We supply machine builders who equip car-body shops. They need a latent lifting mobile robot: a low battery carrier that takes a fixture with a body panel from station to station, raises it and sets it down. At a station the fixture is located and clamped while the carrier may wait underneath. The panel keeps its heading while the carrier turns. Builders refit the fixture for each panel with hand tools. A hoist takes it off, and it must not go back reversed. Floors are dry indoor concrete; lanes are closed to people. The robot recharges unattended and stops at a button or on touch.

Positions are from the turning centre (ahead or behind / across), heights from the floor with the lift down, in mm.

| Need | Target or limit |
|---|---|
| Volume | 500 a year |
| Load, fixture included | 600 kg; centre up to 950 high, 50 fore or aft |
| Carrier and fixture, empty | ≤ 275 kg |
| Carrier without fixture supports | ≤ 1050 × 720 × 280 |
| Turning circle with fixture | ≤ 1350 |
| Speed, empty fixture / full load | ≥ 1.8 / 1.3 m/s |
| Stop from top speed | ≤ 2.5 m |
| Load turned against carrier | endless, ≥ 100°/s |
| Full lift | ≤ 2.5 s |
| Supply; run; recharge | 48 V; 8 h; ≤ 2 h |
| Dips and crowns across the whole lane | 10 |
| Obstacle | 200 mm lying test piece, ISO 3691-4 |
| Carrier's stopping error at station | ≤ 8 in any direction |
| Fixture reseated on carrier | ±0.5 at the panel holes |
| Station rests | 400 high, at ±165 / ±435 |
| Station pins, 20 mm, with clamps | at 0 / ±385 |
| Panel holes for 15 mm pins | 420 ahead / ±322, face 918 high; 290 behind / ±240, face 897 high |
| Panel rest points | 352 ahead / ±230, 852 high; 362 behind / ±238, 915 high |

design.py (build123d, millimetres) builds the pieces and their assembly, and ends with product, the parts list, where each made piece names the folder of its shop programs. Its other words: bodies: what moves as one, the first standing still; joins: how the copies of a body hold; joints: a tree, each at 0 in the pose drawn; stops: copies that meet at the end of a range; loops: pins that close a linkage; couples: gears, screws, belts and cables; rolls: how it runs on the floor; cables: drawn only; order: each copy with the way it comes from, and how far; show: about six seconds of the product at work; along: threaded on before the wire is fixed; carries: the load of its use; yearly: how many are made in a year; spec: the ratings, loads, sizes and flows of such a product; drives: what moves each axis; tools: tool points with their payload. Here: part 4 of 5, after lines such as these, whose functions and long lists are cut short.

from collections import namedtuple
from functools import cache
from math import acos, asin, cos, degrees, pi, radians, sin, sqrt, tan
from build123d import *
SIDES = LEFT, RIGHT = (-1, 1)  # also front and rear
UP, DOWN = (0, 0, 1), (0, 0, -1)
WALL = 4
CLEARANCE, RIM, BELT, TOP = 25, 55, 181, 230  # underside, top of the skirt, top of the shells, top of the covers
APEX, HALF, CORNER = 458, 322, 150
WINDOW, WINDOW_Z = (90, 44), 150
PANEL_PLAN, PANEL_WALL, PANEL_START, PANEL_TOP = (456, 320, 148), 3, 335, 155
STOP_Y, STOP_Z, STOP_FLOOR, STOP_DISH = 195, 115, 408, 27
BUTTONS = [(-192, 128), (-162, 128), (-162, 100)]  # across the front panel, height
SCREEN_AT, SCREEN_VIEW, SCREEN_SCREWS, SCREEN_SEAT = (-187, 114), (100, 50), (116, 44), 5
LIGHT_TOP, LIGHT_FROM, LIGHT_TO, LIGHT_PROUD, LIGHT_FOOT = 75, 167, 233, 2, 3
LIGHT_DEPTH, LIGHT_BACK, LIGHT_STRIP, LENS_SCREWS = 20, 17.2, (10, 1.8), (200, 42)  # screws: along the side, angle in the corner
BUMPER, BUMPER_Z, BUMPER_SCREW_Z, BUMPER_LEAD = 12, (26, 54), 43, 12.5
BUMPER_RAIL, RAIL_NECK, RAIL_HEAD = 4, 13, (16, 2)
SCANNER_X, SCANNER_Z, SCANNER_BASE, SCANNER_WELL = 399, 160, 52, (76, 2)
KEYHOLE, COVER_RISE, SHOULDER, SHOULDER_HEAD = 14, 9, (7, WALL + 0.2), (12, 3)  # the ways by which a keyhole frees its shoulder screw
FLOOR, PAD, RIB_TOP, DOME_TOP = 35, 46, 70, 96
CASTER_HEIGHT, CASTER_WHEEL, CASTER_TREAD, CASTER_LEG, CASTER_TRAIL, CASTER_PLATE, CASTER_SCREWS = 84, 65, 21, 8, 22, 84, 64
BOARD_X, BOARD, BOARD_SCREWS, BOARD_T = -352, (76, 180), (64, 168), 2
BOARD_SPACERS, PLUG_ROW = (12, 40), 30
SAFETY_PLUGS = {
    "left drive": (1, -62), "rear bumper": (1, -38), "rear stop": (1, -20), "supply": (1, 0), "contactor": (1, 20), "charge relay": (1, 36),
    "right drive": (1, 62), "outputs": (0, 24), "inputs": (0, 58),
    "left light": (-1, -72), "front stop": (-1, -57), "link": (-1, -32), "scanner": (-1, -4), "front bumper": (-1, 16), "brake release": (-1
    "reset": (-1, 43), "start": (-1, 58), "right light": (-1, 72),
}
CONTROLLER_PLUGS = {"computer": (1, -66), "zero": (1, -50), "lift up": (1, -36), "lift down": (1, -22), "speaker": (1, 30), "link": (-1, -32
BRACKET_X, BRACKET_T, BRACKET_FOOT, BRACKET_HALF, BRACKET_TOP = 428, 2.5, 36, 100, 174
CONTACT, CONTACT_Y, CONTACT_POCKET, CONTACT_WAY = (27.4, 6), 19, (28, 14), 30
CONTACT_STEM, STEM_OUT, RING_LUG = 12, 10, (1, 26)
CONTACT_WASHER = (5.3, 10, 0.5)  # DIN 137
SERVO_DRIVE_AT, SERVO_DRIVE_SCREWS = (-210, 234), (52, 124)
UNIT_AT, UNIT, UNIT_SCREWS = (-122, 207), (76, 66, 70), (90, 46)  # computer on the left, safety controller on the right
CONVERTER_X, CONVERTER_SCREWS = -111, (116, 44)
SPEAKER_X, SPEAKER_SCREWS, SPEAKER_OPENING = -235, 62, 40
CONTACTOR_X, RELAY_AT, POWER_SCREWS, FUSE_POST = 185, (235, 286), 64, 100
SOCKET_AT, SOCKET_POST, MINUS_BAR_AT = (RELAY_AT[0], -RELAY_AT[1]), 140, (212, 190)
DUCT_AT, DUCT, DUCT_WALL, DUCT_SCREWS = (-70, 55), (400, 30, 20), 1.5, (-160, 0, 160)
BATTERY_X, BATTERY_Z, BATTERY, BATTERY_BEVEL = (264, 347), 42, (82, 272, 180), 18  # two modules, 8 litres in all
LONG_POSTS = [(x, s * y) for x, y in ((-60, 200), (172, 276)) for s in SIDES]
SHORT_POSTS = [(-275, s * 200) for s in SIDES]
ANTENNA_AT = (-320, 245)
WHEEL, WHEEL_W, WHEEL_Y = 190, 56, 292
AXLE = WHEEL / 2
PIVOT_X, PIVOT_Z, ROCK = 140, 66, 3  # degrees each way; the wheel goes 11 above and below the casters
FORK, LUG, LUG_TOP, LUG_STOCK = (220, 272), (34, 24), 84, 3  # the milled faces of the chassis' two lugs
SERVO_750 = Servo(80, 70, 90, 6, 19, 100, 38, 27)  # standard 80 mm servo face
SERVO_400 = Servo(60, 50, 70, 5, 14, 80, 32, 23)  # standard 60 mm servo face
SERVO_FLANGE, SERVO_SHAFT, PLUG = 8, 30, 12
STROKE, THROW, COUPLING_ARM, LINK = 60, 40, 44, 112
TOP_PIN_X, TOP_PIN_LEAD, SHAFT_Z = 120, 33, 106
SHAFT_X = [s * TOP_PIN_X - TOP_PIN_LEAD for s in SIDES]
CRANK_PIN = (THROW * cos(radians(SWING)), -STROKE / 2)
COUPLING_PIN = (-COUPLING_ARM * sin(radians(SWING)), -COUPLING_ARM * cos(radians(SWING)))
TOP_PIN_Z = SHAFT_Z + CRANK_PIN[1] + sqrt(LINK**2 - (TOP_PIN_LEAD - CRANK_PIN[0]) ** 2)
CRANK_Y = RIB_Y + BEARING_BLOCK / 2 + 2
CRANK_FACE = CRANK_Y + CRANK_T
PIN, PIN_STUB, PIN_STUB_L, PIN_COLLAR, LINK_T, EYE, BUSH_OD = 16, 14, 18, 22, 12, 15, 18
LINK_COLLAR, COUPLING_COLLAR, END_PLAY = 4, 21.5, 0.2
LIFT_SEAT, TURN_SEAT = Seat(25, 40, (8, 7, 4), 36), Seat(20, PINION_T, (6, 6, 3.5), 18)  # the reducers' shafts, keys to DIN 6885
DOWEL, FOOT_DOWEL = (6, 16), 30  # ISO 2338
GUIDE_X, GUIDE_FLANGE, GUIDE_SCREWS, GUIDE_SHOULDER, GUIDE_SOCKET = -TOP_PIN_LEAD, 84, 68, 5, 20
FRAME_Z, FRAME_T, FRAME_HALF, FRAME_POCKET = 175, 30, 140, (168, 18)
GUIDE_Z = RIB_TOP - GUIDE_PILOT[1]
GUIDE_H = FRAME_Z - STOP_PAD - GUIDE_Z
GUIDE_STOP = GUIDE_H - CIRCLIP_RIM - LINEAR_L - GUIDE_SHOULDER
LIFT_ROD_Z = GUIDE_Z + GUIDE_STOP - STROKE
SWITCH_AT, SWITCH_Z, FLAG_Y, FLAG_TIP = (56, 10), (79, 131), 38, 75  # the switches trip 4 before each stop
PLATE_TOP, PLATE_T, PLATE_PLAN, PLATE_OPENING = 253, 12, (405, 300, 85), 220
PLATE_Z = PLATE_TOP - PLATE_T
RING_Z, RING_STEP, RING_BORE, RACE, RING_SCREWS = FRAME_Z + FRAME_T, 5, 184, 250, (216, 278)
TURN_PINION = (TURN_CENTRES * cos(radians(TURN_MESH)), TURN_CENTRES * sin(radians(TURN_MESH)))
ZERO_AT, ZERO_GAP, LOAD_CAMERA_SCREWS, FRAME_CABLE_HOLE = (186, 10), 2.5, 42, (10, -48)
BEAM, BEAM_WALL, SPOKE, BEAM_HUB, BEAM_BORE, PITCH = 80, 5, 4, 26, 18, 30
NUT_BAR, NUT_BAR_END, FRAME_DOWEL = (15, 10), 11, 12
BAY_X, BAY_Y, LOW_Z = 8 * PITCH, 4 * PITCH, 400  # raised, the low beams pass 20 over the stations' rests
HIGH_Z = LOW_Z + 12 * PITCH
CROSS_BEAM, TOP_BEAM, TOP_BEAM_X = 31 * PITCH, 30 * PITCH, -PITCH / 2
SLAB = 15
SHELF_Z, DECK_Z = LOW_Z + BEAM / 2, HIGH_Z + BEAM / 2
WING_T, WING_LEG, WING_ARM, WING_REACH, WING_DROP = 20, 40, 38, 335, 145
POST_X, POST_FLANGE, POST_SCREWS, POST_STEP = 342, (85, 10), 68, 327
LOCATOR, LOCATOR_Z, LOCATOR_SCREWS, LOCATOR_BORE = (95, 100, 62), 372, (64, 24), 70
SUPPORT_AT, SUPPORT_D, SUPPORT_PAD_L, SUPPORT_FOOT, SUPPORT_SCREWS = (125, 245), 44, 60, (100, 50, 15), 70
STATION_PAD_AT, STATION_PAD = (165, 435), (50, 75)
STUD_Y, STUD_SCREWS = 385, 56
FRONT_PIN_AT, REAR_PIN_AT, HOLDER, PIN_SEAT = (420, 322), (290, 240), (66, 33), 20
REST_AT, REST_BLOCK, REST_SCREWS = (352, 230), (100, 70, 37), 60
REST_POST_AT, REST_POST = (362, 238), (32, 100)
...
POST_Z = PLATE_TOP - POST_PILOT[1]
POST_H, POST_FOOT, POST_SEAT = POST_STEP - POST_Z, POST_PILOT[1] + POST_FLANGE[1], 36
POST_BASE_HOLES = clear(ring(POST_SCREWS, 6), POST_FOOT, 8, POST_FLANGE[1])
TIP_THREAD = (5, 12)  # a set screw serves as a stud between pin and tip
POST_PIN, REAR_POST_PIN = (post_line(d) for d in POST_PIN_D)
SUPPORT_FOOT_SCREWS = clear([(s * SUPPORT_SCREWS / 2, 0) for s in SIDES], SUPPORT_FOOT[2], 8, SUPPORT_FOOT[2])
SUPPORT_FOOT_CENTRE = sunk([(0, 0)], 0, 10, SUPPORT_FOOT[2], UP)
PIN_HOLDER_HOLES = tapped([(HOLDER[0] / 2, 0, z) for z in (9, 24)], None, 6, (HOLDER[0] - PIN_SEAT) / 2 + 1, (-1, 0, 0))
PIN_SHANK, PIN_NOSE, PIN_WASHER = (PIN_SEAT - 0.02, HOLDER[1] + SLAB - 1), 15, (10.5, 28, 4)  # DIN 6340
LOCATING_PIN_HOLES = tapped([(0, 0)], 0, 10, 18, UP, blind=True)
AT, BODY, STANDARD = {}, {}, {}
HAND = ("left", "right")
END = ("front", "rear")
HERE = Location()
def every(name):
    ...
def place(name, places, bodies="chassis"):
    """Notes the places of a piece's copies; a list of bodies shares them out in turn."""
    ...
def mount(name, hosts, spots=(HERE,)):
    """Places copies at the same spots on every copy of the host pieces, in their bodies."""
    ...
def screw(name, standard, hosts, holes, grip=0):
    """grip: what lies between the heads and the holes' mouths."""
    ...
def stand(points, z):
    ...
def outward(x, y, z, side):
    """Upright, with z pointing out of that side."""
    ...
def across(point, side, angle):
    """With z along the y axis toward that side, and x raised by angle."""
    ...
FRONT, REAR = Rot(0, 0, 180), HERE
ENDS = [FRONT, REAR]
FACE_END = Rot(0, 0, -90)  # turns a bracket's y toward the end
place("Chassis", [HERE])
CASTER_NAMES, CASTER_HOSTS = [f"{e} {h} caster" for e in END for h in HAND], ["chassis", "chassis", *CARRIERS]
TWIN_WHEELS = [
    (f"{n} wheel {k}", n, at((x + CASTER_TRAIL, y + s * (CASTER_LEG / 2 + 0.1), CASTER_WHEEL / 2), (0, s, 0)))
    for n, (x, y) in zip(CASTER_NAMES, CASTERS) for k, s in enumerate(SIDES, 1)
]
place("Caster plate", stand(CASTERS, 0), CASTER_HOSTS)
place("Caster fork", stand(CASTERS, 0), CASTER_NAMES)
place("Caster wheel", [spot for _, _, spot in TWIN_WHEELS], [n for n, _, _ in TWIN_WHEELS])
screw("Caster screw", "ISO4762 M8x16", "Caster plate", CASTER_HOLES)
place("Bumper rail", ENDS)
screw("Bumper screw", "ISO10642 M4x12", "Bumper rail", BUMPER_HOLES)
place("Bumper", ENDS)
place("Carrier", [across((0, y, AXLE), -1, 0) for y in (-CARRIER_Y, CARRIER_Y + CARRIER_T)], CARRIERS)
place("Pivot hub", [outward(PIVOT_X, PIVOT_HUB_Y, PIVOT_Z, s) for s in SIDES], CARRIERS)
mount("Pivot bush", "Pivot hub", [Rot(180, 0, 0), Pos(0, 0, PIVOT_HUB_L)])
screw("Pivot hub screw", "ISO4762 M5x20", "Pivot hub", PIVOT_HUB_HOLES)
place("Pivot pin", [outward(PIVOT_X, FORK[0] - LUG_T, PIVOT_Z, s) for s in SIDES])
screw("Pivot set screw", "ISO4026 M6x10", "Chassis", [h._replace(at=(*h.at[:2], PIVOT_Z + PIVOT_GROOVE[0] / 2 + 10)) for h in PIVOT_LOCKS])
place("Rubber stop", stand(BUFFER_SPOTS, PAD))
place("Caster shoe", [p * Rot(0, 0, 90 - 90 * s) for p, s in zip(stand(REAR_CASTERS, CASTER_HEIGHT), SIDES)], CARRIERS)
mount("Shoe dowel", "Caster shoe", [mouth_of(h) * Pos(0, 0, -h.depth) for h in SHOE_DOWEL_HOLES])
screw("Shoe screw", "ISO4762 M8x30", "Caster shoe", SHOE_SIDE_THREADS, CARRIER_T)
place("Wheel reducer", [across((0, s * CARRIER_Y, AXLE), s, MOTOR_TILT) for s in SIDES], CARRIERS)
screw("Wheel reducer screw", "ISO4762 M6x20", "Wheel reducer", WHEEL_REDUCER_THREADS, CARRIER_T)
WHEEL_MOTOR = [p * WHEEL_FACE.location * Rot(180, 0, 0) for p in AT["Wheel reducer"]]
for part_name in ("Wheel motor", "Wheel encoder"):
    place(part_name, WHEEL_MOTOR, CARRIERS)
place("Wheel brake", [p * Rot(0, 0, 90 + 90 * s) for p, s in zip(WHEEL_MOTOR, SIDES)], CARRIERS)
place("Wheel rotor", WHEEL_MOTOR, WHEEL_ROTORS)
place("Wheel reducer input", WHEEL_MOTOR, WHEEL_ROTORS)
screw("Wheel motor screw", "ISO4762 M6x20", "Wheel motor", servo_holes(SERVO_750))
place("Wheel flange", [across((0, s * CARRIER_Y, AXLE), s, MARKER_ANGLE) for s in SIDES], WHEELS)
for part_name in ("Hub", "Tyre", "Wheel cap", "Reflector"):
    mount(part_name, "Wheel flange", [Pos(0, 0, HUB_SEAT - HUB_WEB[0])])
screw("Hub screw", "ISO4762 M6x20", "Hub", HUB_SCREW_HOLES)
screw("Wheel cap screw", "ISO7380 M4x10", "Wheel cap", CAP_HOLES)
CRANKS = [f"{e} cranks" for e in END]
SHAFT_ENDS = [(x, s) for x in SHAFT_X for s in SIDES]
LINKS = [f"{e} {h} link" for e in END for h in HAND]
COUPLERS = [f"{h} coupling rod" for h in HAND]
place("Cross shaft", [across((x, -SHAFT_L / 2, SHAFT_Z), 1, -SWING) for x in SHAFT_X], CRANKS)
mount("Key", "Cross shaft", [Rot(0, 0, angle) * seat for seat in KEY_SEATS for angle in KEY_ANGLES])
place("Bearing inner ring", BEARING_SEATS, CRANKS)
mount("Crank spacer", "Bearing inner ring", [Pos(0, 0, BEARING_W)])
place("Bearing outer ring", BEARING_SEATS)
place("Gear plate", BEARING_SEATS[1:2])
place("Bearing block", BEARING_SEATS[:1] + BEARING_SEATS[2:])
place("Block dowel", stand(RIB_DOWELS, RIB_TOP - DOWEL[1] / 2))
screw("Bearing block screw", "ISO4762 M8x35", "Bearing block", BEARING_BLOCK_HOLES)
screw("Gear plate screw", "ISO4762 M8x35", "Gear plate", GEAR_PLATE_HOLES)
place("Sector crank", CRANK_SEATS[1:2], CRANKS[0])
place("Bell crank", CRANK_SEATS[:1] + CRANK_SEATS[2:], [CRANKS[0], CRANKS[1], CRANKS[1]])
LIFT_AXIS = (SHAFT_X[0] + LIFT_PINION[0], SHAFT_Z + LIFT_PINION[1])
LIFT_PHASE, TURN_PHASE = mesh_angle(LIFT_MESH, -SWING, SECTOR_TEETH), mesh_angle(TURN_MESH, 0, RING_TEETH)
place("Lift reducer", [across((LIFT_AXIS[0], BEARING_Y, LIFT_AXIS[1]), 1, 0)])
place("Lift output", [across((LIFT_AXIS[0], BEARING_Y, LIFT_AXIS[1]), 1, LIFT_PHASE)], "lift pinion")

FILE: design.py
screw("Lift reducer screw", "ISO4762 M6x25", "Lift reducer", LIFT_REDUCER_HOLES)
place("Turn reducer", [Pos(*TURN_PINION, FRAME_Z) * Rot(0, 0, 90)], "lift frame")
place("Turn output", [Pos(*TURN_PINION, FRAME_Z) * Rot(0, 0, TURN_PHASE)], "turn pinion")
for axis_name, face, carried_by in (("Lift", LIFT_FACE, "chassis"), ("Turn", TURN_FACE, "lift frame")):
    motor = [AT[f"{axis_name} reducer"][0] * face.location * Rot(180, 0, 0)]
    for part_name in ("motor", "brake", "encoder"):
        place(f"{axis_name} {part_name}", motor, carried_by)
    for part_name in ("rotor", "reducer input"):
        place(f"{axis_name} {part_name}", motor, f"{axis_name.lower()} rotor")
    screw(f"{axis_name} motor screw", "ISO4762 M5x16", f"{axis_name} motor", servo_holes(SERVO_400))
mount("Lift pinion", "Lift output", [Pos(0, 0, LIFT_SHOULDER)])
mount("Pinion", "Turn output", [Pos(0, 0, TURN_SHOULDER)])

PINION_ENDS = [AT["Lift pinion"][0] * Pos(0, 0, LIFT_SEAT.length), AT["Pinion"][0] * Pos(0, 0, TURN_SEAT.length)]
place("End washer", [outward(x, CRANK_FACE, SHAFT_Z, s) for x, s in SHAFT_ENDS] + PINION_ENDS, [CRANKS[0]] * 2 + [CRANKS[1]] * 2 + ["lift pinion", "turn pinion"])
screw("End screw", "ISO7380 M8x20", "End washer", END_WASHER_HOLE)
CRANK_PINS, COUPLING_PINS = ([(x + dx, s, SHAFT_Z + dz) for x, s in SHAFT_ENDS] for dx, dz in (CRANK_PIN, COUPLING_PIN))
TOP_PINS = [(e * TOP_PIN_X, s, TOP_PIN_Z) for e in SIDES for s in SIDES]
LINK_Y, COUPLER_Y = (CRANK_FACE + collar + END_PLAY for collar in (LINK_COLLAR, COUPLING_COLLAR))
LINK_LEAN = degrees(acos((TOP_PIN_LEAD - CRANK_PIN[0]) / LINK))
place("Link pin", [outward(x, CRANK_FACE - PIN_STUB_L, z, s) for x, s, z in CRANK_PINS + TOP_PINS], CRANKS + ["lift frame"] * 2)
place("Coupling pin", [outward(x, CRANK_FACE - PIN_STUB_L, z, s) for x, s, z in COUPLING_PINS], CRANKS)
place("Upper link", [across((x, s * LINK_Y, z), s, LINK_LEAN) for x, s, z in CRANK_PINS], LINKS)
place("Coupling rod", [across((x, s * COUPLER_Y, z), s, 0) for x, s, z in COUPLING_PINS[:2]], COUPLERS)
mount("Link bush", "Upper link", [HERE, Pos(LINK, 0, 0)])
mount("Coupling bush", "Coupling rod", [HERE, Pos(2 * TOP_PIN_X, 0, 0)])
for part_name, collar in (("Link", LINK_COLLAR), ("Coupling", COUPLING_COLLAR)):
    mount(f"{part_name} clip", f"{part_name} pin", [Pos(0, 0, PIN_STUB_L + collar + LINK_T + 2 * END_PLAY + 0.025) * Rot(0, 0, -90)])
place("Guide housing", stand(GUIDE_SPOTS, GUIDE_Z))
screw("Guide housing screw", "ISO4762 M8x30", "Guide housing", GUIDE_HOLES)
mount("Lift bearing", "Guide housing", [Pos(0, 0, GUIDE_STOP + GUIDE_SHOULDER)])
mount("Bearing circlip", "Guide housing", [Pos(0, 0, CIRCLIP_Z)])
mount("Rest pad", "Guide housing", [Pos(0, 0, GUIDE_H)])
place("Lift frame", [Pos(0, 0, FRAME_Z)], "lift frame")
place("Lift rod", stand(GUIDE_SPOTS, LIFT_ROD_Z), "lift frame")
screw("Lift rod screw", "ISO10642 M8x25", "Lift frame", FRAME_ROD_HOLES)
screw("Turn reducer screw", "ISO10642 M5x40", "Lift frame", FRAME_REDUCER_HOLES)
mount("Stop washer", "Lift rod", [Rot(180, 0, 0)])
screw("Stop washer screw", "ISO4762 M8x20", "Stop washer", STOP_WASHER_HOLE)
place("Lift guard", [HERE], "lift frame")
screw("Lift guard screw", "ISO7380 M4x10", "Lift guard", GUARD_HOLES)
place("Lift flag", [Pos(SWITCH_AT[0], FLAG_Y, FRAME_Z)], "lift frame")
screw("Lift flag screw", "ISO4762 M4x12", "Lift flag", FLAG_HOLES)
place("Switch bracket", [Pos(*SWITCH_AT, PAD)])
screw("Switch bracket screw", "ISO4762 M4x12", "Switch bracket", SWITCH_FOOT_HOLES)
mount("Lift switch", "Switch bracket", [mouth_of(h) for h in SWITCH_EYES])
mount("Lift switch nut", "Lift switch", [HERE, Pos(0, 0, -STRIP_T - 4)])

# Turntable
place("Inner ring", [Pos(0, 0, RING_Z)], "lift frame")
place("Geared ring", [Pos(0, 0, RING_Z + RING_STEP)], "turntable")
screw("Inner ring screw", "ISO4762 M8x35", "Inner ring", INNER_RING_HOLES)
mount("Centre cover", "Inner ring", [Pos(0, 0, RING_H)])
screw("Centre cover screw", "ISO7380 M4x10", "Centre cover", CENTRE_HOLES)
place("Lifting plate", [Pos(0, 0, PLATE_Z)], "turntable")
screw("Plate screw", "ISO10642 M8x30", "Lifting plate", PLATE_RING_HOLES)
screw("Zero target", "ISO10642 M6x10", "Lifting plate", ZERO_TARGET_HOLE)

# Electrics
place("Battery", [Pos(x, 0, BATTERY_Z) * e for x, e in zip(BATTERY_X, ENDS[::-1])])
screw("Battery screw", "ISO4762 M6x16", "Battery", BATTERY_HOLES)
place("Servo drive", stand(pair(*SERVO_DRIVE_AT), PAD))
place("Computer", stand(pair(*UNIT_AT)[:1], PAD))
place("Safety controller", stand(pair(*UNIT_AT)[1:], PAD))
screw("Control unit screw", "ISO4762 M4x12", ["Computer", "Safety controller"], UNIT_HOLES)
place("Cable duct", stand(pair(*DUCT_AT), PAD))
screw("Duct screw", "ISO7380 M4x10", "Cable duct", DUCT_HOLES)
place("Converter", [Pos(CONVERTER_X, 0, PAD)])
place("Contactor", [Pos(CONTACTOR_X, 0, PAD) * Rot(0, 0, 90)])
place("Charge relay", stand([RELAY_AT], PAD))
mount("Fuse post", "Charge relay", [mouth_of(h) for h in POWER_HOLES])
place("Fuse holder", stand([RELAY_AT], PAD + EAR + FUSE_POST))
place("Socket post", stand(SOCKET_POSTS, PAD))
place("Service socket", stand([SOCKET_AT], PAD + SOCKET_POST))
place("Minus bar", [Pos(*MINUS_BAR_AT, PAD) * Rot(0, 0, 90)])
place("Floor camera", [Pos(0, 0, PAD)])
place("Speaker", [Pos(SPEAKER_X, 0, PAD)])
place("Load camera", [Pos(0, 0, FRAME_Z + FRAME_FLOOR)], "lift frame")
place("Zero switch", stand([ZERO_AT], RING_Z), "lift frame")
for part_name, flange_holes in (("Servo drive", SERVO_DRIVE_HOLES), ("Converter", CONVERTER_HOLES), ("Floor camera", FLOOR_CAMERA_HOLES), ("Load camera", LOAD_CAMERA_HOLES), ("Speaker", SPEAKER_HOLES), ("Zero switch", ZERO_HOLES)):
    screw(f"{part_name} screw", "ISO4762 M4x12", part_name, flange_holes)
screw("Power screw", "ISO4762 M5x12", ["Contactor", "Fuse holder", "Minus bar", "Service socket"], POWER_HOLES)
CONTROLLER_Z = PAD + BOARD_SPACERS[0]
SAFETY_Z = CONTROLLER_Z + BOARD_T + BOARD_SPACERS[1]
place("Low board spacer", stand(PAD_THREADS[3], PAD))
place("Controller board", [Pos(BOARD_X, 0, CONTROLLER_Z)])
place("High board spacer", stand(PAD_THREADS[3], CONTROLLER_Z + BOARD_T))
place("Safety board", [Pos(BOARD_X, 0, SAFETY_Z)])
screw("Board screw", "ISO4762 M3x8", "Safety board", BOARD_HOLES)
place("Antenna", stand(pair(*ANTENNA_AT), DOME_TOP))
place("End bracket", [e * FACE_END for e in ENDS])
screw("End bracket screw", "ISO4762 M6x12", "End bracket", END_FOOT_HOLES)
screw("Panel screw", "TAPPING 3.9x13", "End bracket", END_PANEL_HOLES)
screw("Window unit screw", "ISO7380 M4x12", "End bracket", END_UNIT_HOLES)
WINDOW_SEAT = at((BRACKET_X, 0, WINDOW_Z), (1, 0, 0), (0, 1, 0))
place("Obstacle camera", [FRONT * WINDOW_SEAT])
place("Charging block", [REAR * WINDOW_SEAT])
mount("Charging contact", "Charging block", [Pos(s * CONTACT_Y, 0, -STEM_OUT) for s in SIDES])
mount("Contact clip", "Charging contact", [Pos(0, 0, STEM_OUT - STEM_CLIP[2] - 0.075) * Rot(0, 0, -90)])
mount("Contact lug", "Charging contact", [Rot(0, 180, 0)])
mount("Contact washer", "Contact lug", [Pos(0, 0, RING_LUG[0])])
screw("Contact screw", "ISO4762 M5x12", "Charging contact", CONTACT_THREAD, RING_LUG[0] + CONTACT_WASHER[2])
place("Scanner bracket", [FRONT * FACE_END])
mount("Scanner", "Scanner bracket", [SCANNER_SEAT.location])
screw("Scanner screw", "ISO4762 M3x8", "Scanner bracket", SCANNER_SHELF_HOLES)
screw("Scanner bracket screw", "ISO4762 M4x8", "Scanner bracket", SCANNER_LEG_HOLES)
place("Clinch nut", [AT["End bracket"][0] * mouth_of(h) for h in END_NUT_HOLES])
mount("Grommet", "Scanner bracket", [mouth_of(SCANNER_WAY[0]) * Pos(0, 0, -STRIP_T - 1.5)])
place("Stop bracket", [e * Pos(0, STOP_Y, 0) * FACE_END for e in ENDS])
screw("Stop bracket screw", "ISO4762 M5x12", "Stop bracket", STOP_FOOT_HOLES)
place("Panel stay", [e * STAY_SEAT * FACE_END for e in ENDS])
screw("Panel stay screw", "ISO4762 M5x12", "Panel stay", STAY_HOLES)
place("Stop legend", [e * at((STOP_FLOOR, STOP_Y, STOP_Z), (1, 0, 0), (0, 1, 0)) for e in ENDS])
mount("Stop button", "Stop legend")
mount("Stop block", "Stop legend")
place("Start button", [FRONT * on_panel(*BUTTONS[0]).location])
place("Push button", [FRONT * on_panel(*spot).location for spot in BUTTONS[1:]])
mount("Button nut", ["Start button", "Push button"], [Pos(0, 0, -PANEL_WALL - 3.1)])
place("Screen", [on_panel(*SCREEN_AT, SCREEN_SEAT + PANEL_WALL).location])

# Skin
for part_name in ("shell", "cover", "panel"):
    place(f"Front {part_name}", [FRONT])
    place(f"Rear {part_name}", [REAR])
place("Service cover", [FRONT])
screw("Screen screw", "ISO7380 M3x10", "Rear panel", panel_holes(1))
for part_name in ("Left lens", "Right lens", "Left light strip", "Right light strip"):
    place(part_name, [FRONT])
screw("Left lens screw", "ISO7380 M3x10", "Left lens", lens_holes(1))
screw("Right lens screw", "ISO7380 M3x10", "Right lens", lens_holes(-1))
place("Shell post", stand(SHELL_POST_SPOTS, RIM))
place("Long cover post", stand(LONG_POSTS, PAD))
place("Short cover post", stand(SHORT_POSTS, DOME_TOP))
place("Cover shoulder screw", stand(LONG_POSTS + SHORT_POSTS, TOP - WALL))
screw("Shell screw", "ISO10642 M5x12", ["Front shell", "Rear shell"], SHELL_HOLES[:2])
for part_name in ("Front cover", "Rear cover"):
    screw(f"{part_name} screw", "ISO7380 M5x16", part_name, COVER_HOLES)
place("Wheel arch", [outward(0, HALF, 0, s) for s in SIDES])
screw("Arch screw", "ISO10642 M4x12", "Wheel arch", ARCH_HOLES)

# Fixture
TABLE, FIXTURE = "turntable", "fixture"
place("Post base", [e * Pos(POST_X, 0, POST_Z) for e in ENDS], TABLE)
place("Post pin", [AT["Post base"][0] * Pos(0, 0, POST_H - POST_STUB[1])], TABLE)
place("Rear post pin", [AT["Post base"][1] * Pos(0, 0, POST_H - POST_STUB[1])], TABLE)
mount("Guide tip", ["Post pin", "Rear post pin"], [Pos(0, 0, POST_PIN[-1][1])])
screw("Tip stud", "ISO4026 M5x20", "Guide tip", clear([(0, 0)], 10, TIP_THREAD[0], 10))
screw("Post base screw", "ISO4762 M8x20", "Post base", POST_BASE_HOLES)
screw("Post pin screw", "ISO4762 M10x30", "Post base", clear([(0, 0)], POST_SEAT, 10, 1, UP))
place("Support foot", [p * Rot(0, 0, 90) for p in stand(SUPPORTS, PLATE_TOP)], TABLE)
mount("Support post", "Support foot", [Pos(0, 0, SUPPORT_FOOT[2])])
screw("Support post screw", "ISO10642 M10x30", "Support foot", SUPPORT_FOOT_CENTRE)
screw("Support foot screw", "ISO4762 M8x25", "Support foot", SUPPORT_FOOT_SCREWS)
NODES = [(e, s) for e in SIDES for s in SIDES]
place("Cross beam", [e * at((BAY_X, 0, LOW_Z), (0, 1, 0), (1, 0, 0)) for e in ENDS], FIXTURE)
place("Tie beam", [e * at((0, BAY_Y, LOW_Z), (1, 0, 0), (0, 1, 0)) for e in ENDS], FIXTURE)
for part_name, side in (("Upright", 1), ("Mirrored upright", -1)):
    place(part_name, [e * Pos(BAY_X, side * BAY_Y, (LOW_Z + HIGH_Z) / 2) for e in ENDS], FIXTURE)
place("Top beam", [at((TOP_BEAM_X, s * BAY_Y, HIGH_Z), (1, 0, 0), (0, 1, 0)) for s in SIDES], FIXTURE)
BAR_DEPTH, BAR_HOSTS = BEAM_WALL + NUT_BAR[1] / 2, []
for part_name, bar_threads in (("Short nut bar", SHORT_BAR), ("Long nut bar", LONG_BAR)):
    seats = [
        (copy, spot * at((*polar(BEAM / 2 - BAR_DEPTH, a), z), (*polar(1, a), 0), (0, 0, side)))
        for host in BEAMS for copy, spot in zip(every(host), AT[host]) for count, a, z, side in BEAMS[host].bars if count == bar_threads
    ]
    place(part_name, [spot for _, spot in seats], FIXTURE)
    BAR_HOSTS += [copy for copy, _ in seats]
screw("Nut bar screw", "ISO10642 M4x12", ["Short nut bar", "Long nut bar"], nut_bar_holes(SHORT_BAR)[-1:], BEAM_WALL)
place("Corner bracket", [at((e * BAY_X, s * BAY_Y, LOW_Z), UP, (-e, 0, 0) if e != s else (0, s, 0)) for e, s in NODES], FIXTURE)
place("Gusset", [at((e * BAY_X, s * BAY_Y, HIGH_Z), DOWN, (e, 0, 0)) for e, s in NODES], FIXTURE)
screw("Corner screw", "ISO7380 M10x20", "Corner bracket", CORNER_HOLES)
screw("Gusset screw", "ISO7380 M10x20", "Gusset", GUSSET_HOLES)
place("Wing bracket", [at((e * BAY_X - s * WING_T / 2, 0, DECK_Z), (s, 0, 0), (0, s, 0)) for e, s in NODES], FIXTURE)
screw("Wing screw", "ISO4762 M10x55", "Wing bracket", WING_HOLES)
place("Shelf", [e * Pos(0, 0, SHELF_Z) for e in ENDS], FIXTURE)
screw("Shelf screw", "ISO10642 M10x30", "Shelf", SHELF_BEAM_HOLES)
screw("Fixture bolt", "ISO4762 M10x30", "Shelf", SHELF_SUPPORT_HOLES)
screw("Station pad screw", "ISO4762 M10x30", "Shelf", SHELF_PAD_HOLES)
screw("Clamp stud screw", "ISO10642 M6x25", "Shelf", SHELF_STUD_HOLES)
mount("Station pad", "Shelf", [at((s * STATION_PAD_AT[0], STATION_PAD_AT[1], 0), DOWN) for s in SIDES])
mount("Support pad", "Shelf", [at((s * SUPPORT_AT[0], SUPPORT_AT[1], 0), DOWN) for s in SIDES])
mount("Clamp stud", "Shelf", [at((0, STUD_Y, 0), DOWN, (1, 0, 0))])
place("End plate", [e * at((END_PLATE_X, 0, 0), (1, 0, 0), (0, 1, 0)) for e in ENDS], FIXTURE)
screw("End plate screw", "ISO7380 M10x30", "End plate", END_PLATE_SCREWS)
mount("End plate dowel", "End plate", [mouth_of(h) * Pos(0, 0, -SLAB - BEAM_WALL) for h in END_PLATE_DOWELS])
screw("Locating block screw", "ISO10642 M8x30", "End plate", END_PLATE_BLOCK)
place("Locating block", [e * Pos(POST_X, 0, LOCATOR_Z) for e in ENDS], FIXTURE)
for part_name, spot in zip(("Locating bush", "Slotted bush"), AT["Locating block"]):
    place(part_name, [spot * Pos(0, 0, POST_COLLAR[1])], FIXTURE)
mount("Bush dowel", "Slotted bush", [Pos(BUSH_DOWEL_X, 0, BUSH_HEAD[1] + LOCATOR_DOWEL_HOLE[0].depth - BUSH_DOWEL[1])])
place("Front deck", [FRONT * Pos(0, 0, DECK_Z)], FIXTURE)
place("Rear deck", [REAR * Pos(0, 0, DECK_Z)], FIXTURE)
screw("Deck screw", "ISO10642 M10x30", ["Front deck", "Rear deck"], DECK_BEAM_HOLES)
screw("Deck wing screw", "ISO10642 M8x30", ["Front deck", "Rear deck"], DECK_WING_HOLES)
mount("Deck dowel", ["Front deck", "Rear deck"], [mouth_of(h) * Pos(0, 0, -SLAB - BEAM_WALL) for h in DECK_DOWELS])
DECK_TOP = DECK_Z + SLAB
PIN_SPOTS = pair(-FRONT_PIN_AT[0], FRONT_PIN_AT[1]) + pair(*REAR_PIN_AT)
place("Pin holder", [p * Rot(0, 0, -125) for p in stand(PIN_SPOTS, DECK_TOP)], FIXTURE)
place("Front pin", stand(PIN_SPOTS[:2], DECK_Z + 1), FIXTURE)
place("Rear pin", stand(PIN_SPOTS[2:], DECK_Z + 1), FIXTURE)
screw("Pin set screw", "ISO4026 M6x20", "Pin holder", [h._replace(at=(PIN_SHANK[0] / 2 + 20, 0, h.at[2])) for h in PIN_HOLDER_HOLES])
place("Pin washer", stand(PIN_SPOTS, DECK_Z - PIN_WASHER[2]), FIXTURE)
screw("Front pin screw", "ISO4762 M10x20", "Front pin", LOCATING_PIN_HOLES, 1 + PIN_WASHER[2])
screw("Rear pin screw", "ISO4762 M10x20", "Rear pin", LOCATING_PIN_HOLES, 1 + PIN_WASHER[2])
place("Rest block", stand(pair(-REST_AT[0], REST_AT[1]), DECK_TOP), FIXTURE)
place("Rest post", stand(pair(*REST_POST_AT), DECK_TOP), FIXTURE)
screw("Rest block screw", "ISO4762 M8x35", "Front deck", REST_HOLES)
screw("Rest post screw", "ISO4762 M10x40", "Rear deck", REST_POST_HOLES)


def copies(name, piece):
    return [p * piece for p in AT[name]]


def screws(name):
    return copies(name, make_screw(STANDARD[name]))


# ================================================================ the product
def made(material, finish):
    return {"material": material, "finish": finish}


def threads(holes):
    return [{"male": False, "d": h.d, "pitch": THREAD_PITCH[h.d], "from": list(h.at), "to": list(Vector(h.at) + Vector(h.along) * h.depth)} for h in holes if h.kind == "tap"]


def thread(male, d, start, end):
    return [{"male": male, "d": d, "pitch": THREAD_PITCH[d], "from": [0, 0, start], "to": [0, 0, end]}]


def bought(name, finish, grams, thread_list=(), **more):
    return {"bought": name, "finish": finish, "grams": grams, **({"threads": list(thread_list)} if thread_list else {}), **more}


def spacer(size, length, grams):
    return bought(f"hexagon spacer M{size} x {length:g}, stud and thread", "zinc steel", grams, thread(True, size, 0, -STUD[size]) + threads(spacer_thread(size, length)), material="steel")


def servo_parts(axis, name, grams):
    finishes = ("black paint", "steel", "aluminium", "black plastic")
    return {f"{axis} {part}": bought(name, finish, g) for part, finish, g in zip(("motor", "rotor", "brake", "encoder"), finishes, grams)}


ALU, STEEL, ORANGE, BLACK = "aluminium 6061-T6", "mild steel S235", "#f2500e plastic", "#1b1c1e plastic"
GREY = "#bdbcb6 paint"
CASTER_UNIT = "twin-wheel swivel caster, 65 mm polyurethane wheels, 300 kg"
WHEEL_REDUCER = "right-angle hypoid reducer 15:1, 60 Nm, 90 Nm peak, flange output with bearings and lip seal"
LIFT_REDUCER = "planetary reducer 125:1, 90 frame, 150 Nm, 225 Nm peak, 25 mm output on taper rollers for 6 kN, 9 kN peak"
TURN_REDUCER = "right-angle reducer 25:1, 64 frame, 40 Nm, 60 Nm peak"
SLEWING = "four-point slewing bearing 184 x 330 x 36, sealed, 108 teeth of module 3"
SERVO_SMALL = "servo motor 48 V 400 W, 1.27 Nm, 3000 rpm, with 24 V spring brake and encoder"
STOP_UNIT = "emergency stop button 22 mm, two break contacts"

MADE = {
    "Chassis": made("aluminium A356", "black paint"),
    **{n: made("ABS", ORANGE) for n in ("Front shell", "Rear shell")},
    **{n: made("ABS", BLACK) for n in ("Front cover", "Rear cover", "Front panel", "Rear panel", "Wheel arch", "Lift guard")},
    "Wheel cap": made("ABS", "#303336 plastic"),
    **{n: made("PC", "#5af01e plastic") for n in ("Left lens", "Right lens")},
    "Tyre": made("TPU", "black rubber"),
    "Hub": made(ALU, "black paint"),
    **{n: made(STEEL, "zinc steel") for n in ("Carrier", "End washer", "Lift flag", "Switch bracket", "End bracket", "Scanner bracket", "Support foot")},
    **{n: made(STEEL, "zinc steel") for n in ("Stop washer", "Stop bracket", "Panel stay")},
    **{n: made("steel C45", "zinc steel") for n in ("Short nut bar", "Long nut bar", "Pivot hub")},
    **{n: made("structural steel S355", "zinc steel") for n in ("Upper link", "Coupling rod")},
    **{n: made(ALU, "aluminium") for n in ("Caster shoe", "Bearing block", "Gear plate", "Guide housing", "Lift frame")},
    **{n: made("hardened shaft steel", "steel") for n in ("Pivot pin", "Lift rod")},
    **{n: made("steel C45", "blackened steel") for n in ("Cross shaft", "Crank spacer")},
    **{n: made("alloy steel 42CrMo4", "blackened steel") for n in ("Bell crank", "Sector crank", "Pinion", "Lift pinion")},
    **{n: made("case-hardening steel 16MnCr5", "steel") for n in ("Link pin", "Coupling pin")},
    "Lifting plate": made(ALU, "#2b2c2e paint"),
    "Centre cover": made(STEEL, "black paint"),
    "Charging block": made("acetal (POM)", BLACK),
    "Charging contact": made("copper", "silver"),
    **{n: made("FR4", "green") for n in ("Safety board", "Controller board")},
    **{n: made("aluminium 6063-T6", GREY) for n in BEAMS},
    **{n: made("aluminium A356", "#a9a8a6 paint") for n in ("Corner bracket", "Gusset")},
    **{n: made(ALU, GREY) for n in ("Wing bracket", "Shelf", "Front deck", "Rear deck", "End plate")},
    "Locating block": made(ALU, "#857b5e paint"),
    **{n: made("steel C45", "nickel") for n in ("Post base", "Post pin", "Locating bush", "Support post", "Station pad", "Clamp stud", "Pin holder", "Front pin", "Rear pin")},
    **{n: made("acetal (POM)", BLACK) for n in ("Guide tip", "Rest block", "Rest post")},
    **{n: made("steel C45", "nickel") for n in ("Rear post pin", "Slotted bush", "Support pad")},
    "Service cover": made("ABS", BLACK),
}
BOUGHT = {
    "Caster plate": bought(CASTER_UNIT, "zinc steel", 520),
    "Caster fork": bought(CASTER_UNIT, "zinc steel", 260),
    "Caster wheel": bought(CASTER_UNIT, "#b5482a rubber", 220),
    "Bumper rail": bought("aluminium T rail 16 x 4 for the bumper, supplied bent and drilled", "aluminium", 125, material="aluminium 6063-T6"),
    "Bumper": bought("sealed safety edge 12 x 28, EPDM with a clip foot, 6 mm travel, two break contacts", "#2e3032 plastic", 255, material="rubber EPDM"),
    **servo_parts("Wheel", "servo motor 48 V 750 W, 2.39 Nm, 3000 rpm, with 24 V spring brake, its hand release, and encoder", (1900, 700, 750, 150)),
    **servo_parts("Lift", SERVO_SMALL, (950, 350, 400, 100)),
    **servo_parts("Turn", SERVO_SMALL, (950, 350, 400, 100)),
    "Wheel reducer": bought(WHEEL_REDUCER, "aluminium", 2600, threads(WHEEL_REDUCER_THREADS + servo_threads(SERVO_750, WHEEL_FACE))),
    "Wheel flange": bought(WHEEL_REDUCER, "steel", 1450, threads(WHEEL_FLANGE_THREADS)),
    "Wheel reducer input": bought(WHEEL_REDUCER, "steel", 250),

    "Lift reducer": bought(LIFT_REDUCER, "aluminium", 2900, threads(servo_threads(SERVO_400, LIFT_FACE))),
    "Lift output": bought(LIFT_REDUCER, "steel", 1450, threads(output_thread(LIFT_SHOULDER, LIFT_SEAT))),
    "Lift reducer input": bought(LIFT_REDUCER, "steel", 130),
    "Turn reducer": bought(TURN_REDUCER, "aluminium", 1000, threads(TURN_REDUCER_THREADS + servo_threads(SERVO_400, TURN_FACE))),
    "Turn output": bought(TURN_REDUCER, "steel", 900, threads(output_thread(TURN_SHOULDER, TURN_SEAT))),
    "Turn reducer input": bought(TURN_REDUCER, "steel", 100),
    "Inner ring": bought(SLEWING, "steel", 5100, threads(INNER_RING_THREADS)),
    "Geared ring": bought(SLEWING, "steel", 6900, threads(OUTER_RING_THREADS)),
    "Bearing inner ring": bought("ball bearing 6006-2RS, 30 x 55 x 13", "steel", 45),
    "Bearing outer ring": bought("ball bearing 6006-2RS, 30 x 55 x 13", "steel", 70),
    "Pivot bush": bought("PTFE-lined flanged bush 20 x 23 x 16.5", "bronze", 15),
    "Lift bearing": bought("self-lubricating plain linear bearing 20 x 32 x 42", "bronze", 90),
    **{n: bought("PTFE-lined bush 16 x 18 x 12", "bronze", 5) for n in ("Link bush", "Coupling bush")},
    **{n: {"bought": "DIN6799 12"} for n in ("Link clip", "Coupling clip")},
    "Bearing circlip": bought("circlip DIN 472 32 x 1.2", "blackened steel", 2, material="spring steel", flexible=True),
    "Rubber stop": bought("polyurethane buffer 20 x 20, 92 Shore A, M6 stud", "black rubber", 14, thread(True, 6, 0, -10)),
    "Rest pad": bought("self-adhesive rubber ring 33 x 47 x 3, 90 Shore A", "black rubber", 3, material="rubber NBR"),
    "Grommet": bought("rubber grommet for a 12 mm hole in 2 mm sheet", "black rubber", 1, material="rubber EPDM"),
    "Clinch nut": {"bought": "CLINCH M4"},
    "Contact washer": {"bought": "DIN137 M5"},
    "Contact clip": {"bought": "DIN6799 9"},
    "Contact lug": bought("insulated ring lug M5 for 6 mm2, tinned copper", "yellow plastic", 3),
    **{n: {"bought": "ISO2338 {}x{}".format(*size)} for n, size in (("Block dowel", DOWEL), ("Shoe dowel", DOWEL), ("Bush dowel", BUSH_DOWEL))},
    **{n: bought("dowel pin 12 x 20, m6, with a pulling thread", "steel", 15, threads(PULLING_THREAD), material="steel") for n in ("End plate dowel", "Deck dowel")},
    "Pin washer": bought("washer DIN 6340 10.5 x 28 x 4", "blackened steel", 17, material="steel"),
    "Cover shoulder screw": bought("low-head shoulder screw M5, shoulder 7 across", "zinc steel", 5, thread(True, 5, 0, -STUD[5]), material="steel"),
    "Key": bought("parallel key DIN 6885 AB 8 x 7 x 25", "steel", 11),
    "Reflector": bought("self-adhesive reflector 36 x 13", "#ff8a30 plastic", 1),
    "Battery": bought("LiFePO4 battery module 24 V 25 Ah for use in series, in a steel case, with protection, thermistor, lockable main switch, on-off input and CAN", "#33373d paint", 7250),
    "Servo drive": bought("two-axis servo drive 48 V, 2 x 20 A, 60 A peak, CAN, two-channel safe torque off, safe speed and direction monitor, brake outputs", "#3d5a80 paint", 520),
    "Computer": bought("fanless navigation computer 24 V 12 W, five powered Ethernet ports, CAN, RS-485, Wi-Fi 2.4 and 5 GHz", "aluminium", 420),
    "Safety controller": bought("safety controller 24 V 4 W, PL e, 12 inputs, 2 test outputs, 5 pulse-tested safe outputs", "yellow plastic", 260),
    "Cable duct": bought("slotted wiring duct 30 x 20 x 400", "grey plastic", 45, material="PVC"),
    "Converter": bought("DC-DC converter 48 V to 24 V 150 W, fused", "aluminium", 330),
    "Contactor": bought("DC contactor 80 V 100 A, coil 24 V 3 W, with precharge, mirror contact and terminal boots", "black plastic", 220),
    "Charge relay": bought("sealed DC relay 80 V 40 A, coil 24 V 2 W, with terminal boots", "black plastic", 90),
    "Fuse holder": bought("splash-proof fuse box 80 V with lid and glands, 60 A main fuse, 30 A charge fuse and 5 A fuse on a branch", "black plastic", 80),
    "Minus bar": bought("covered distribution block 80 V 100 A, five terminals", "black plastic", 70),
    "Service socket": bought("keyed two-pole charging socket 80 V 50 A, touch-proof", "grey plastic", 45),
    "Floor camera": bought("floor code camera with ring light 24 V 5 W, Ethernet", "black paint", 210),
    "Load camera": bought("load code camera with light 24 V 4 W, Ethernet", "black paint", 120),
    "Obstacle camera": bought("depth camera 24 V 4 W, Ethernet", "#15181a plastic", 160, threads(UNIT_THREADS)),
    "Scanner": bought("obstacle laser scanner 270 degrees, 24 V 4 W, fields to 5 m, two PNP field outputs, Ethernet", "black plastic", 150, threads(SCANNER_THREADS)),
    "Speaker": bought("speaker 8 ohm 3 W", "black plastic", 70),
    "Antenna": bought("stub antenna 2.4 and 5 GHz with M5 stud", "black plastic", 20, thread(True, 5, 0, -8)),
    "Zero switch": bought("inductive block switch 24 V PNP, 4 mm, senses steel only", "yellow plastic", 20),
    "Lift switch": bought("inductive switch M12 24 V PNP, 4 mm", "nickel", 25, thread(True, 12, LIFT_SWITCH_FACE, LIFT_SWITCH_FACE - LIFT_SWITCH_L)),
    "Lift switch nut": bought("switch nut M12 x 1", "nickel", 4, thread(False, 12, 4, 0)),
    "Stop button": bought(STOP_UNIT, "#e0123a plastic", 20, thread(True, 22, 0, -14)),
    "Stop block": bought(STOP_UNIT, "black plastic", 35, thread(False, 22, -STOP_GRIP, -STOP_GRIP - 12)),
    "Stop legend": bought("emergency stop legend disc 22 x 46", "yellow plastic", 2),
    "Start button": bought("lit latching push button 16 mm 24 V, two make contacts, on and off", "#2a5fe0 plastic", 14, thread(True, 16, 0, -14)),
    "Push button": bought("push button 16 mm 24 V, reset and brake release", "stainless steel", 14, thread(True, 16, 0, -14)),
    "Button nut": bought("button nut M16 x 1", "nickel", 2.6, thread(False, 16, 3, 0)),
    "Screen": bought("touch screen 4.3 inch, 24 V 2 W, Ethernet", "#3f86c4 plastic", 130, threads(SCREEN_THREADS)),
    **{f"{h} light strip": bought("self-adhesive LED strip 24 V 3 W, 10 wide", "white plastic", 8) for h in ("Left", "Right")},
    "Low board spacer": spacer(3, BOARD_SPACERS[0], 2),
    "High board spacer": spacer(3, BOARD_SPACERS[1], 7),
    "Shell post": spacer(5, BELT - WALL - RIM, 52),
    "Fuse post": spacer(5, FUSE_POST, 43),
    "Socket post": spacer(5, SOCKET_POST, 60),
    "Long cover post": spacer(5, TOP - WALL - PAD, 77),
    "Short cover post": spacer(5, TOP - WALL - DOME_TOP, 56),
}
BRIGHT_SCREWS = ("Corner screw", "Gusset screw", "Wing screw", "Shelf screw", "Fixture bolt", "Station pad screw", "Clamp stud screw", "End plate screw", "Deck screw", "Deck wing screw")


def one(name, k=0):
    return every(name)[k]


def share(name, part):
    """The copies that belong to one of several like units: part is (which, of how many)."""
    which, count = part
    n = len(AT[name]) // count
    return every(name)[which * n:(which + 1) * n]


def joins(first, second, how):
    a, b = every(first), every(second)
    return [[copy, b[k * len(b) // len(a)], how] for k, copy in enumerate(a)]


def axis_of(location):
    return [round(v, 6) + 0.0 for v in location.z_axis.direction]


def put(names, way=UP, travel=300):
    """One step; a piece's name stands for all its copies."""
    names = [names] if isinstance(names, str) else names
    return {"put": [c for n in names for c in (every(n) if n in AT else [n])], "from": list(way), "travel": travel}


def fit(name, part=(0, 1), sign=1, only=None):
    """Steps that put copies in along their own z axes."""
    ways = {}
    for copy in only or share(name, part):
        ways.setdefault(tuple(sign * v + 0.0 for v in axis_of(AT[name][every(name).index(copy)])), []).append(copy)
    return [put(names, way) for way, names in ways.items()]


def group(name, steps, way=UP, **more):
    return [{"group": name, "steps": steps}, put(f"@{name}", way, **more)]


def gearmotor(axis, output, k=0, count=1):
    reducer = [one(n, k) for n in (f"{axis} reducer", f"{axis} reducer input", output)]
    motor = [one(f"{axis} {n}", k) for n in ("motor", "rotor", "brake", "encoder")]
    return [put(reducer), put(motor, [-v for v in axis_of(AT[f"{axis} motor"][k])]), *fit(f"{axis} motor screw", (k, count))]


def caster(k):
    return [put([one("Caster plate", k), one("Caster fork", k), *share("Caster wheel", (k, 4))], DOWN), *fit("Caster screw", (k, 4))]


def drive_unit(k):
    part, out, inward = (k, 2), (0, SIDES[k], 0), (0, -SIDES[k], 0)
    wheel = [put(one("Hub", k)), {"put": [one("Tyre", k)], "in_place": "poured"}]
    return group(f"{HAND[k]} drive unit", [
        put(one("Carrier", k)), *group(f"{HAND[k]} pivot", [put(one("Pivot hub", k)), *fit("Pivot bush", part)], inward), *fit("Pivot hub screw", part),
        *group(f"{HAND[k]} shoe", [put(one("Caster shoe", k)), *fit("Shoe dowel", part), *caster(2 + k)], inward), *fit("Shoe screw", part),
        *group(f"{HAND[k]} gearmotor", gearmotor("Wheel", "Wheel flange", k, 2), inward), *fit("Wheel reducer screw", part),
        *group(f"{HAND[k]} tyred wheel", wheel, out), *fit("Hub screw", part), *fit("Wheel cap", part), *fit("Wheel cap screw", part), *fit("Reflector", part),
    ]) + fit("Pivot pin", part) + fit("Pivot set screw", part)


def shaft_unit(k):
    blocks = [one("Bearing block"), one("Gear plate"), *every("Bearing block")[1:]]
    cranks = [one("Bell crank"), one("Sector crank"), *every("Bell crank")[1:]]
    steps = [put(one("Cross shaft", k))]
    for j, side in enumerate(SIDES, 2 * k):
        out = (0, side, 0)
        steps += [put([one("Bearing inner ring", j), one("Bearing outer ring", j)], out), put(blocks[j], out)]
        steps += [put(one("Crank spacer", j), out), put(share("Key", (j, 4)), out)]
        steps += group(f"{LINKS[j]} crank", [put(cranks[j]), put([one("Link pin", j), one("Coupling pin", j)], out)], out)
        steps += [put(one("End washer", j), out), put(one("End screw", j), out)]
    return group(f"{END[k]} cross shaft", steps)


def bushed(name, bush):
    """Each link gets its two bushes on the press, comes down beside its pins and goes over them."""
    steps = []
    for k, spot in enumerate(AT[name]):
        label = f"{name.lower()} {k + 1}"
        steps += [{"group": label, "steps": [put(one(name, k)), *fit(bush, (k, len(AT[name])))]}, {"put": [f"@{label}"], "path": [[18 * v for v in axis_of(spot)], [0, 0, 250]]}]
    return steps


def end_unit(k):
    part, out, inward = (k, 2), (SIDES[k], 0, 0), (-SIDES[k], 0, 0)
    if k:
        unit = group("charging port", [put("Charging block"), put("Charging contact", out), put("Contact clip", travel=40)], out)
        unit += fit("Contact lug") + fit("Contact washer") + fit("Contact screw")
        face = group("rear face", [put("Rear panel"), *fit("Screen", sign=-1), *fit("Screen screw")], out)
    else:
        unit = [put("Obstacle camera", out)]
        face = group("front face", [put("Front panel"), *fit("Start button"), *fit("Push button"), *fit("Button nut", sign=-1)], out)
    steps = [put(one("End bracket", k)), *([] if k else fit("Clinch nut")), *unit, *fit("Window unit screw", part), *face, *fit("Panel screw", part)]
    if not k:
        steps += [*group("scanner unit", [put("Scanner bracket"), *fit("Grommet"), put("Scanner"), *fit("Scanner screw")], inward), *fit("Scanner bracket screw")]
    over_the_rim = {"put": [f"@{END[k]} end"], "path": [[0, 0, 15], [SIDES[k] * 200, 0, 0]]}
    return [{"group": f"{END[k]} end", "steps": steps}, over_the_rim, *fit("End bracket screw", part)]


def stop_button(k):
    out = (SIDES[k], 0, 0)
    return [put(one("Stop legend", k), out), put(one("Stop button", k), out), {"put": [one("Stop block", k)], "path": [[-SIDES[k] * 15, 0, 0], [0, 0, 18], [-SIDES[k] * 30, 0, 0], [0, 0, 200]]}]


def slide_in(name, way):
    """A cover comes in under the lifting plate, drops over its shoulder screws and is pushed home."""
    x, y = way
    return {"put": every(name), "path": [[KEYHOLE * x, KEYHOLE * y, 0], [0, 0, COVER_RISE], [480 * x, 480 * y, 0]]}


def post_unit(k, pin):
    steps = [put(one("Post base", k)), put(pin), put(one("Tip stud", k)), put(one("Guide tip", k))]
    return group(f"{END[k]} post", steps + fit("Post pin screw", (k, 2)))


def barred(name, which, way=UP):
    """A beam lies flat while its nut bars are pushed in from the end and screwed fast."""
    steps, bars = [], every("Short nut bar") + every("Long nut bar")
    for k in which:
        own = [j for j, host in enumerate(BAR_HOSTS) if host == one(name, k)]
        filled = [put(one(name, k)), put([bars[j] for j in own], axis_of(AT[name][k]), CROSS_BEAM)]
        steps += group(f"{name.lower()} {k + 1}", filled + fit("Nut bar screw", only=[one("Nut bar screw", j) for j in own]), way)
    return steps


def fixture_frame():
    """End plates and decks go on while the beams are still loose: their dowels set the beams' pitch, and only then are the saddles screwed fast."""
    steps = barred("Cross beam", [0]) + barred("Tie beam", [0, 1], (1, 0, 0)) + barred("Cross beam", [1], (1, 0, 0))
    steps += barred("Upright", [0, 1]) + barred("Mirrored upright", [0, 1])
    for k, e in enumerate(SIDES):
        part, out = (k, 2), (e, 0, 0)
        bush = [put("Bush dowel", DOWN), put("Slotted bush", DOWN)] if k else [put("Locating bush", DOWN)]
        block = group(f"{END[k]} locating block", [put(one("Locating block", k)), *bush], out)
        steps += group(f"{END[k]} locator", [put(one("End plate", k)), *fit("End plate dowel", part), *block, *fit("Locating block screw", part)], out)
    steps += fit("End plate screw") + [put(one("Corner bracket", k), (-e, s, 1)) for k, (e, s) in enumerate(NODES)] + fit("Corner screw")
    steps += barred("Top beam", [0, 1])
    for k, end in enumerate(END):
        steps += group(f"dowelled {end} deck", [put(f"{end.title()} deck"), *fit("Deck dowel", (k, 2))])
    steps += fit("Deck screw") + [put(one("Gusset", k), (e, 0, -1)) for k, (e, s) in enumerate(NODES)] + fit("Gusset screw")
    steps += [put(one("Wing bracket", k), (0, s, 0)) for k, (e, s) in enumerate(NODES)] + fit("Wing screw") + fit("Deck wing screw")
    for k, e in enumerate(SIDES):
        part = (k, 2)
        shelf = [put(one("Shelf", k)), *fit("Station pad", part), *fit("Station pad screw", part), *fit("Clamp stud", part), *fit("Clamp stud screw", part)]
        steps += group(f"{HAND[k]} shelf", shelf + fit("Support pad", part) + fit("Fixture bolt", part), (0, e, 1))
    steps += fit("Shelf screw")
    steps += [put(["Pin holder", "Rest block", "Rest post"]), put(["Front pin", "Rear pin"]), put("Pin washer", DOWN)]
    return steps + [s for n in ("Front pin screw", "Rear pin screw", "Pin set screw", "Rest block screw", "Rest post screw") for s in fit(n)]


ORDER = [
    put("Chassis"),
    *caster(0), *caster(1),
    *[put(one("Bumper rail", k), (e, 0, 0)) for k, e in enumerate(SIDES)], *fit("Bumper screw"),
    *[put(one("Bumper", k), (e, 0, 0)) for k, e in enumerate(SIDES)],
    put(["Floor camera", "Speaker", "Converter", "Contactor", "Charge relay", "Minus bar", "Servo drive", "Cable duct"]),
    put(["Fuse post", "Socket post"]), put(["Fuse holder", "Service socket"]), *fit("Duct screw"),
    *fit("Servo drive screw"), *fit("Floor camera screw"), *fit("Speaker screw"), *fit("Converter screw"), *fit("Power screw"),
    put("Switch bracket"), *fit("Switch bracket screw"), *fit("Lift switch", sign=-1),
    put(every("Lift switch nut")[::2], (0, 1, 0), 30), put(every("Lift switch nut")[1::2], (0, -1, 0), 30),
    put("Guide housing"), *fit("Guide housing screw"), put("Lift bearing"), put("Bearing circlip"), put("Rest pad"),
    put("Block dowel"), *shaft_unit(0), *shaft_unit(1), *fit("Bearing block screw"), *fit("Gear plate screw"),
    *group("lift gearmotor", gearmotor("Lift", "Lift output"), (0, -1, 0)), *fit("Lift reducer screw"),
    *[put(one(n, k), (0, 1, 0)) for n, k in (("Lift pinion", 0), ("End washer", 4), ("End screw", 4))],
    *group("lift frame unit", [
        put("Lift frame"), put("Lift rod", DOWN), *fit("Lift rod screw"), *fit("Link pin", (1, 2)),
        *group("turn gearmotor", gearmotor("Turn", "Turn output"), DOWN), *fit("Turn reducer screw"),
        put("Lift flag", DOWN), *fit("Lift flag screw"), put(["Load camera", "Zero switch"]), *fit("Load camera screw"), *fit("Zero switch screw"),
    ]),
    *fit("Stop washer"), *fit("Stop washer screw"),
    *bushed("Upper link", "Link bush"),
    *[put(share("Link clip", (k, 2)), way, travel=25) for k, way in enumerate((UP, UP))],
    *bushed("Coupling rod", "Coupling bush"), put("Coupling clip", travel=25),
    put(["Computer", "Safety controller"]), *fit("Control unit screw"),
    put(["Inner ring", "Geared ring"]), *fit("Inner ring screw"),
    *[put(one(n, k)) for n, k in (("Pinion", 0), ("End washer", 5), ("End screw", 5))],
    put("Centre cover"), *fit("Centre cover screw"),
    *[s for h in ("Left", "Right") for s in group(f"{h.lower()} light", [put(f"{h} lens"), put(f"{h} light strip")])], *fit("Left lens screw"), *fit("Right lens screw"),
    put("Rubber stop"), *drive_unit(0), *drive_unit(1), put("Lift guard"), *fit("Lift guard screw"),
    put("Low board spacer"), put("Controller board"), put("High board spacer"), put("Safety board"), *fit("Board screw"),
    put("Antenna"), put(["Stop bracket", "Panel stay"]), *fit("Stop bracket screw"), *fit("Panel stay screw"),
    put("Shell post"), *end_unit(0), *end_unit(1),
    put(["Front shell", "Rear shell"]), *fit("Shell screw"), *stop_button(0), *stop_button(1),
    {"put": [one("Battery")], "path": [[BATTERY_X[1] - BATTERY_X[0], 0, 0], [0, 0, 300]]}, put(one("Battery", 1)), *fit("Battery screw"),
    put(["Long cover post", "Short cover post"]), put("Cover shoulder screw"), *fit("Wheel arch"), *fit("Arch screw"),
    *group("plate", [put("Lifting plate"), *fit("Zero target")]), *fit("Plate screw"),
    slide_in("Front cover", (0, -1)), slide_in("Service cover", (0, 1)), *fit("Front cover screw"), slide_in("Rear cover", (1, 0)), *fit("Rear cover screw"),
    *post_unit(0, "Post pin"), *post_unit(1, "Rear post pin"), *fit("Post base screw"),
    *[s for k in range(4) for s in group(f"support {k + 1}", [put(one("Support foot", k)), put(one("Support post", k)), *fit("Support post screw", (k, 4))])], *fit("Support foot screw"),
    *group("fixture", fixture_frame()),
]


def hinge(name, on, point, axis, moves=None, **more):
    return {"name": name, "type": "hinge", "on": on, "moves": moves or name, "at": list(point), "axis": list(axis), **more}


def rotor_hinge(name, on, motor):
    return hinge(name, on, motor.position, axis_of(motor))


def pivot(pin, y):
    x, side, z = pin
    return [x, side * (y + LINK_T / 2), z]


def geared(follows, drive, ratio, between, **more):
    return {"follows": follows, "drive": drive, "ratio": ratio, "between": between, **more}


AHEAD = (0, -1, 0)  # about this axis a wheel rolls toward the nose, and a crank lifts

JOINTS = [
    *[hinge(f"{h} suspension", "chassis", (PIVOT_X, s * sum(FORK) / 2, PIVOT_Z), AHEAD, f"{h} carrier", range=[-ROCK, ROCK]) for h, s in zip(HAND, SIDES)],
    *[hinge(f"{h} wheel", f"{h} carrier", (0, s * WHEEL_Y, AXLE), AHEAD) for h, s in zip(HAND, SIDES)],
    *[rotor_hinge(f"{h} rotor", f"{h} carrier", motor) for h, motor in zip(HAND, WHEEL_MOTOR)],
    *[hinge(n, host, (*c, CASTER_HEIGHT - 13), UP) for n, host, c in zip(CASTER_NAMES, CASTER_HOSTS, CASTERS)],
    *[hinge(n, fork, (spot * Pos(0, 0, CASTER_TREAD / 2)).position, AHEAD) for n, fork, spot in TWIN_WHEELS],
    {"name": "lift", "type": "slide", "on": "chassis", "moves": "lift frame", "at": [0, 0, FRAME_Z], "axis": UP, "range": [0, STROKE]},
    *[hinge(n, "chassis", (x, 0, SHAFT_Z), AHEAD) for n, x in zip(CRANKS, SHAFT_X)],
    *[hinge(n, CRANKS[k // 2], pivot(pin, LINK_Y), AHEAD) for k, (n, pin) in enumerate(zip(LINKS, CRANK_PINS))],
    *[hinge(n, CRANKS[0], pivot(pin, COUPLER_Y), AHEAD) for n, pin in zip(COUPLERS, COUPLING_PINS)],
    hinge("lift pinion", "chassis", (LIFT_AXIS[0], CRANK_Y, LIFT_AXIS[1]), AHEAD),
    rotor_hinge("lift rotor", "chassis", AT["Lift motor"][0]),
    hinge("turntable", "lift frame", (0, 0, RING_Z + RING_H / 2), UP),
    hinge("turn pinion", "lift frame", (*TURN_PINION, RING_Z), UP),
    rotor_hinge("turn rotor", "lift frame", AT["Turn motor"][0]),
    {"name": "fixture", "type": "slide", "on": TABLE, "moves": FIXTURE, "at": [-POST_X, 0, LOCATOR_Z], "axis": UP, "range": [0, LIFT_OFF], "lifts_off": True},
]

# ================================================================ cables
Lead = namedtuple("Lead", "body at way")
BEND = 3.6  # radius of a cable's bends, in diameters


def lead(host, point, way=UP, k=0):
    """Where a cable leaves a piece, and which way."""
    mouth = AT[host][k] * at(point, way)
    return Lead(BODY[one(host, k)], mouth.position, mouth.z_axis.direction)


def socket(name, plugs):
    edge, along = plugs[name]
    return edge * PLUG_ROW, along


def safety(name):
    return lead("Safety board", (*socket(name, SAFETY_PLUGS), BOARD_T))


def controller(name):
    return lead("Controller board", (*socket(name, CONTROLLER_PLUGS), BOARD_T))


def battery(k, side, pin):
    """A pin of the socket that module k turns to that side of the robot."""
    end = -side * SIDES[k]
    return lead("Battery", (BATTERY_SOCKET[0], end * (BATTERY[1] / 2 + SOCKET_PROUD), BATTERY_SOCKET[1] + BATTERY_PINS[pin]), (0, end, 0), k)


def minus(name):
    return lead("Minus bar", (*MINUS_TERMINALS[name], MINUS_BAR[2]))


def service(side):
    return lead("Service socket", (side * 8, 8, 0), DOWN)


def computer(name):
    return lead("Computer", (*COMPUTER_SOCKETS[name], UNIT[2]))


def monitor(name):
    return lead("Safety controller", (*MONITOR_SOCKETS[name], UNIT[2]))


def drive(k, name, across=0):
    return lead("Servo drive", (18, -SIDES[k] * DRIVE_SOCKETS[name] + across, DRIVE_H), k=k)


def stud(host, spot, z, angle):
    """A ring lug on a stud, whose cable leaves the boot that way."""
    u, v = polar(BOOT[0] / 2, angle)
    return lead(host, (spot[0] + u, spot[1] + v, z), (u, v, 0))


def contactor(side, angle, down=4):
    return stud("Contactor", (side * POWER_STUDS / 2, 0), CONTACTOR_H - down, angle)


def relay(side, angle):
    return stud("Charge relay", (side * POWER_STUDS / 2, 0), RELAY_H - 4, angle)


def fuse(name):
    return lead("Fuse holder", *FUSE_GLANDS[name])


def converter(side, across=0):
    return lead("Converter", (side * (CONVERTER_TERMINALS + 5), across, CONVERTER_H - 3), (side, 0, 0))


def motor(axis, size, way, k=0):
    """The angle plug on a servo's encoder."""
    return lead(f"{axis} encoder", (11 * way[0], 8 * way[1], PLUG / 2 - servo_length(size)), way, k)


def bumper(k):
    rim = on_rim(SIDES[k] * BUMPER_LEAD, BUMPER_SCREW_Z, -BUMPER_RAIL)
    return lead("Bumper", rim.origin, -rim.z_dir, k)


def light(side):
    """The strip's lead leaves by the lens's open front end."""
    (x, y), r = corner_centre(APEX, HALF, CORNER), CORNER + LIGHT_PROUD - LIGHT_BACK + LIGHT_STRIP[1] - 0.3
    u, v = polar(r, degrees(asin((LIGHT_TO + STRIP_END - y) / r)))
    return lead(f"{'Left' if side > 0 else 'Right'} light strip", (x + u, side * (y + v), STRIP_Z), (v, -side * u, 0))


def stop(k):
    return lead("Stop block", (-15, 0, -STOP_GRIP - 30), (-1, 0, 0), k)


def scanner(side):
    return lead("Scanner", (-12 * side, -SCANNER_BASE / 2, 5), (0, -1, 0))


def lift_switch(k):
    return lead("Lift switch", (0, 0, LIFT_SWITCH_FACE - LIFT_SWITCH_L), DOWN, k)


def contact(k):
    return lead("Contact lug", (0, -RING_LUG[1], 3), (0, -1, 0), k)
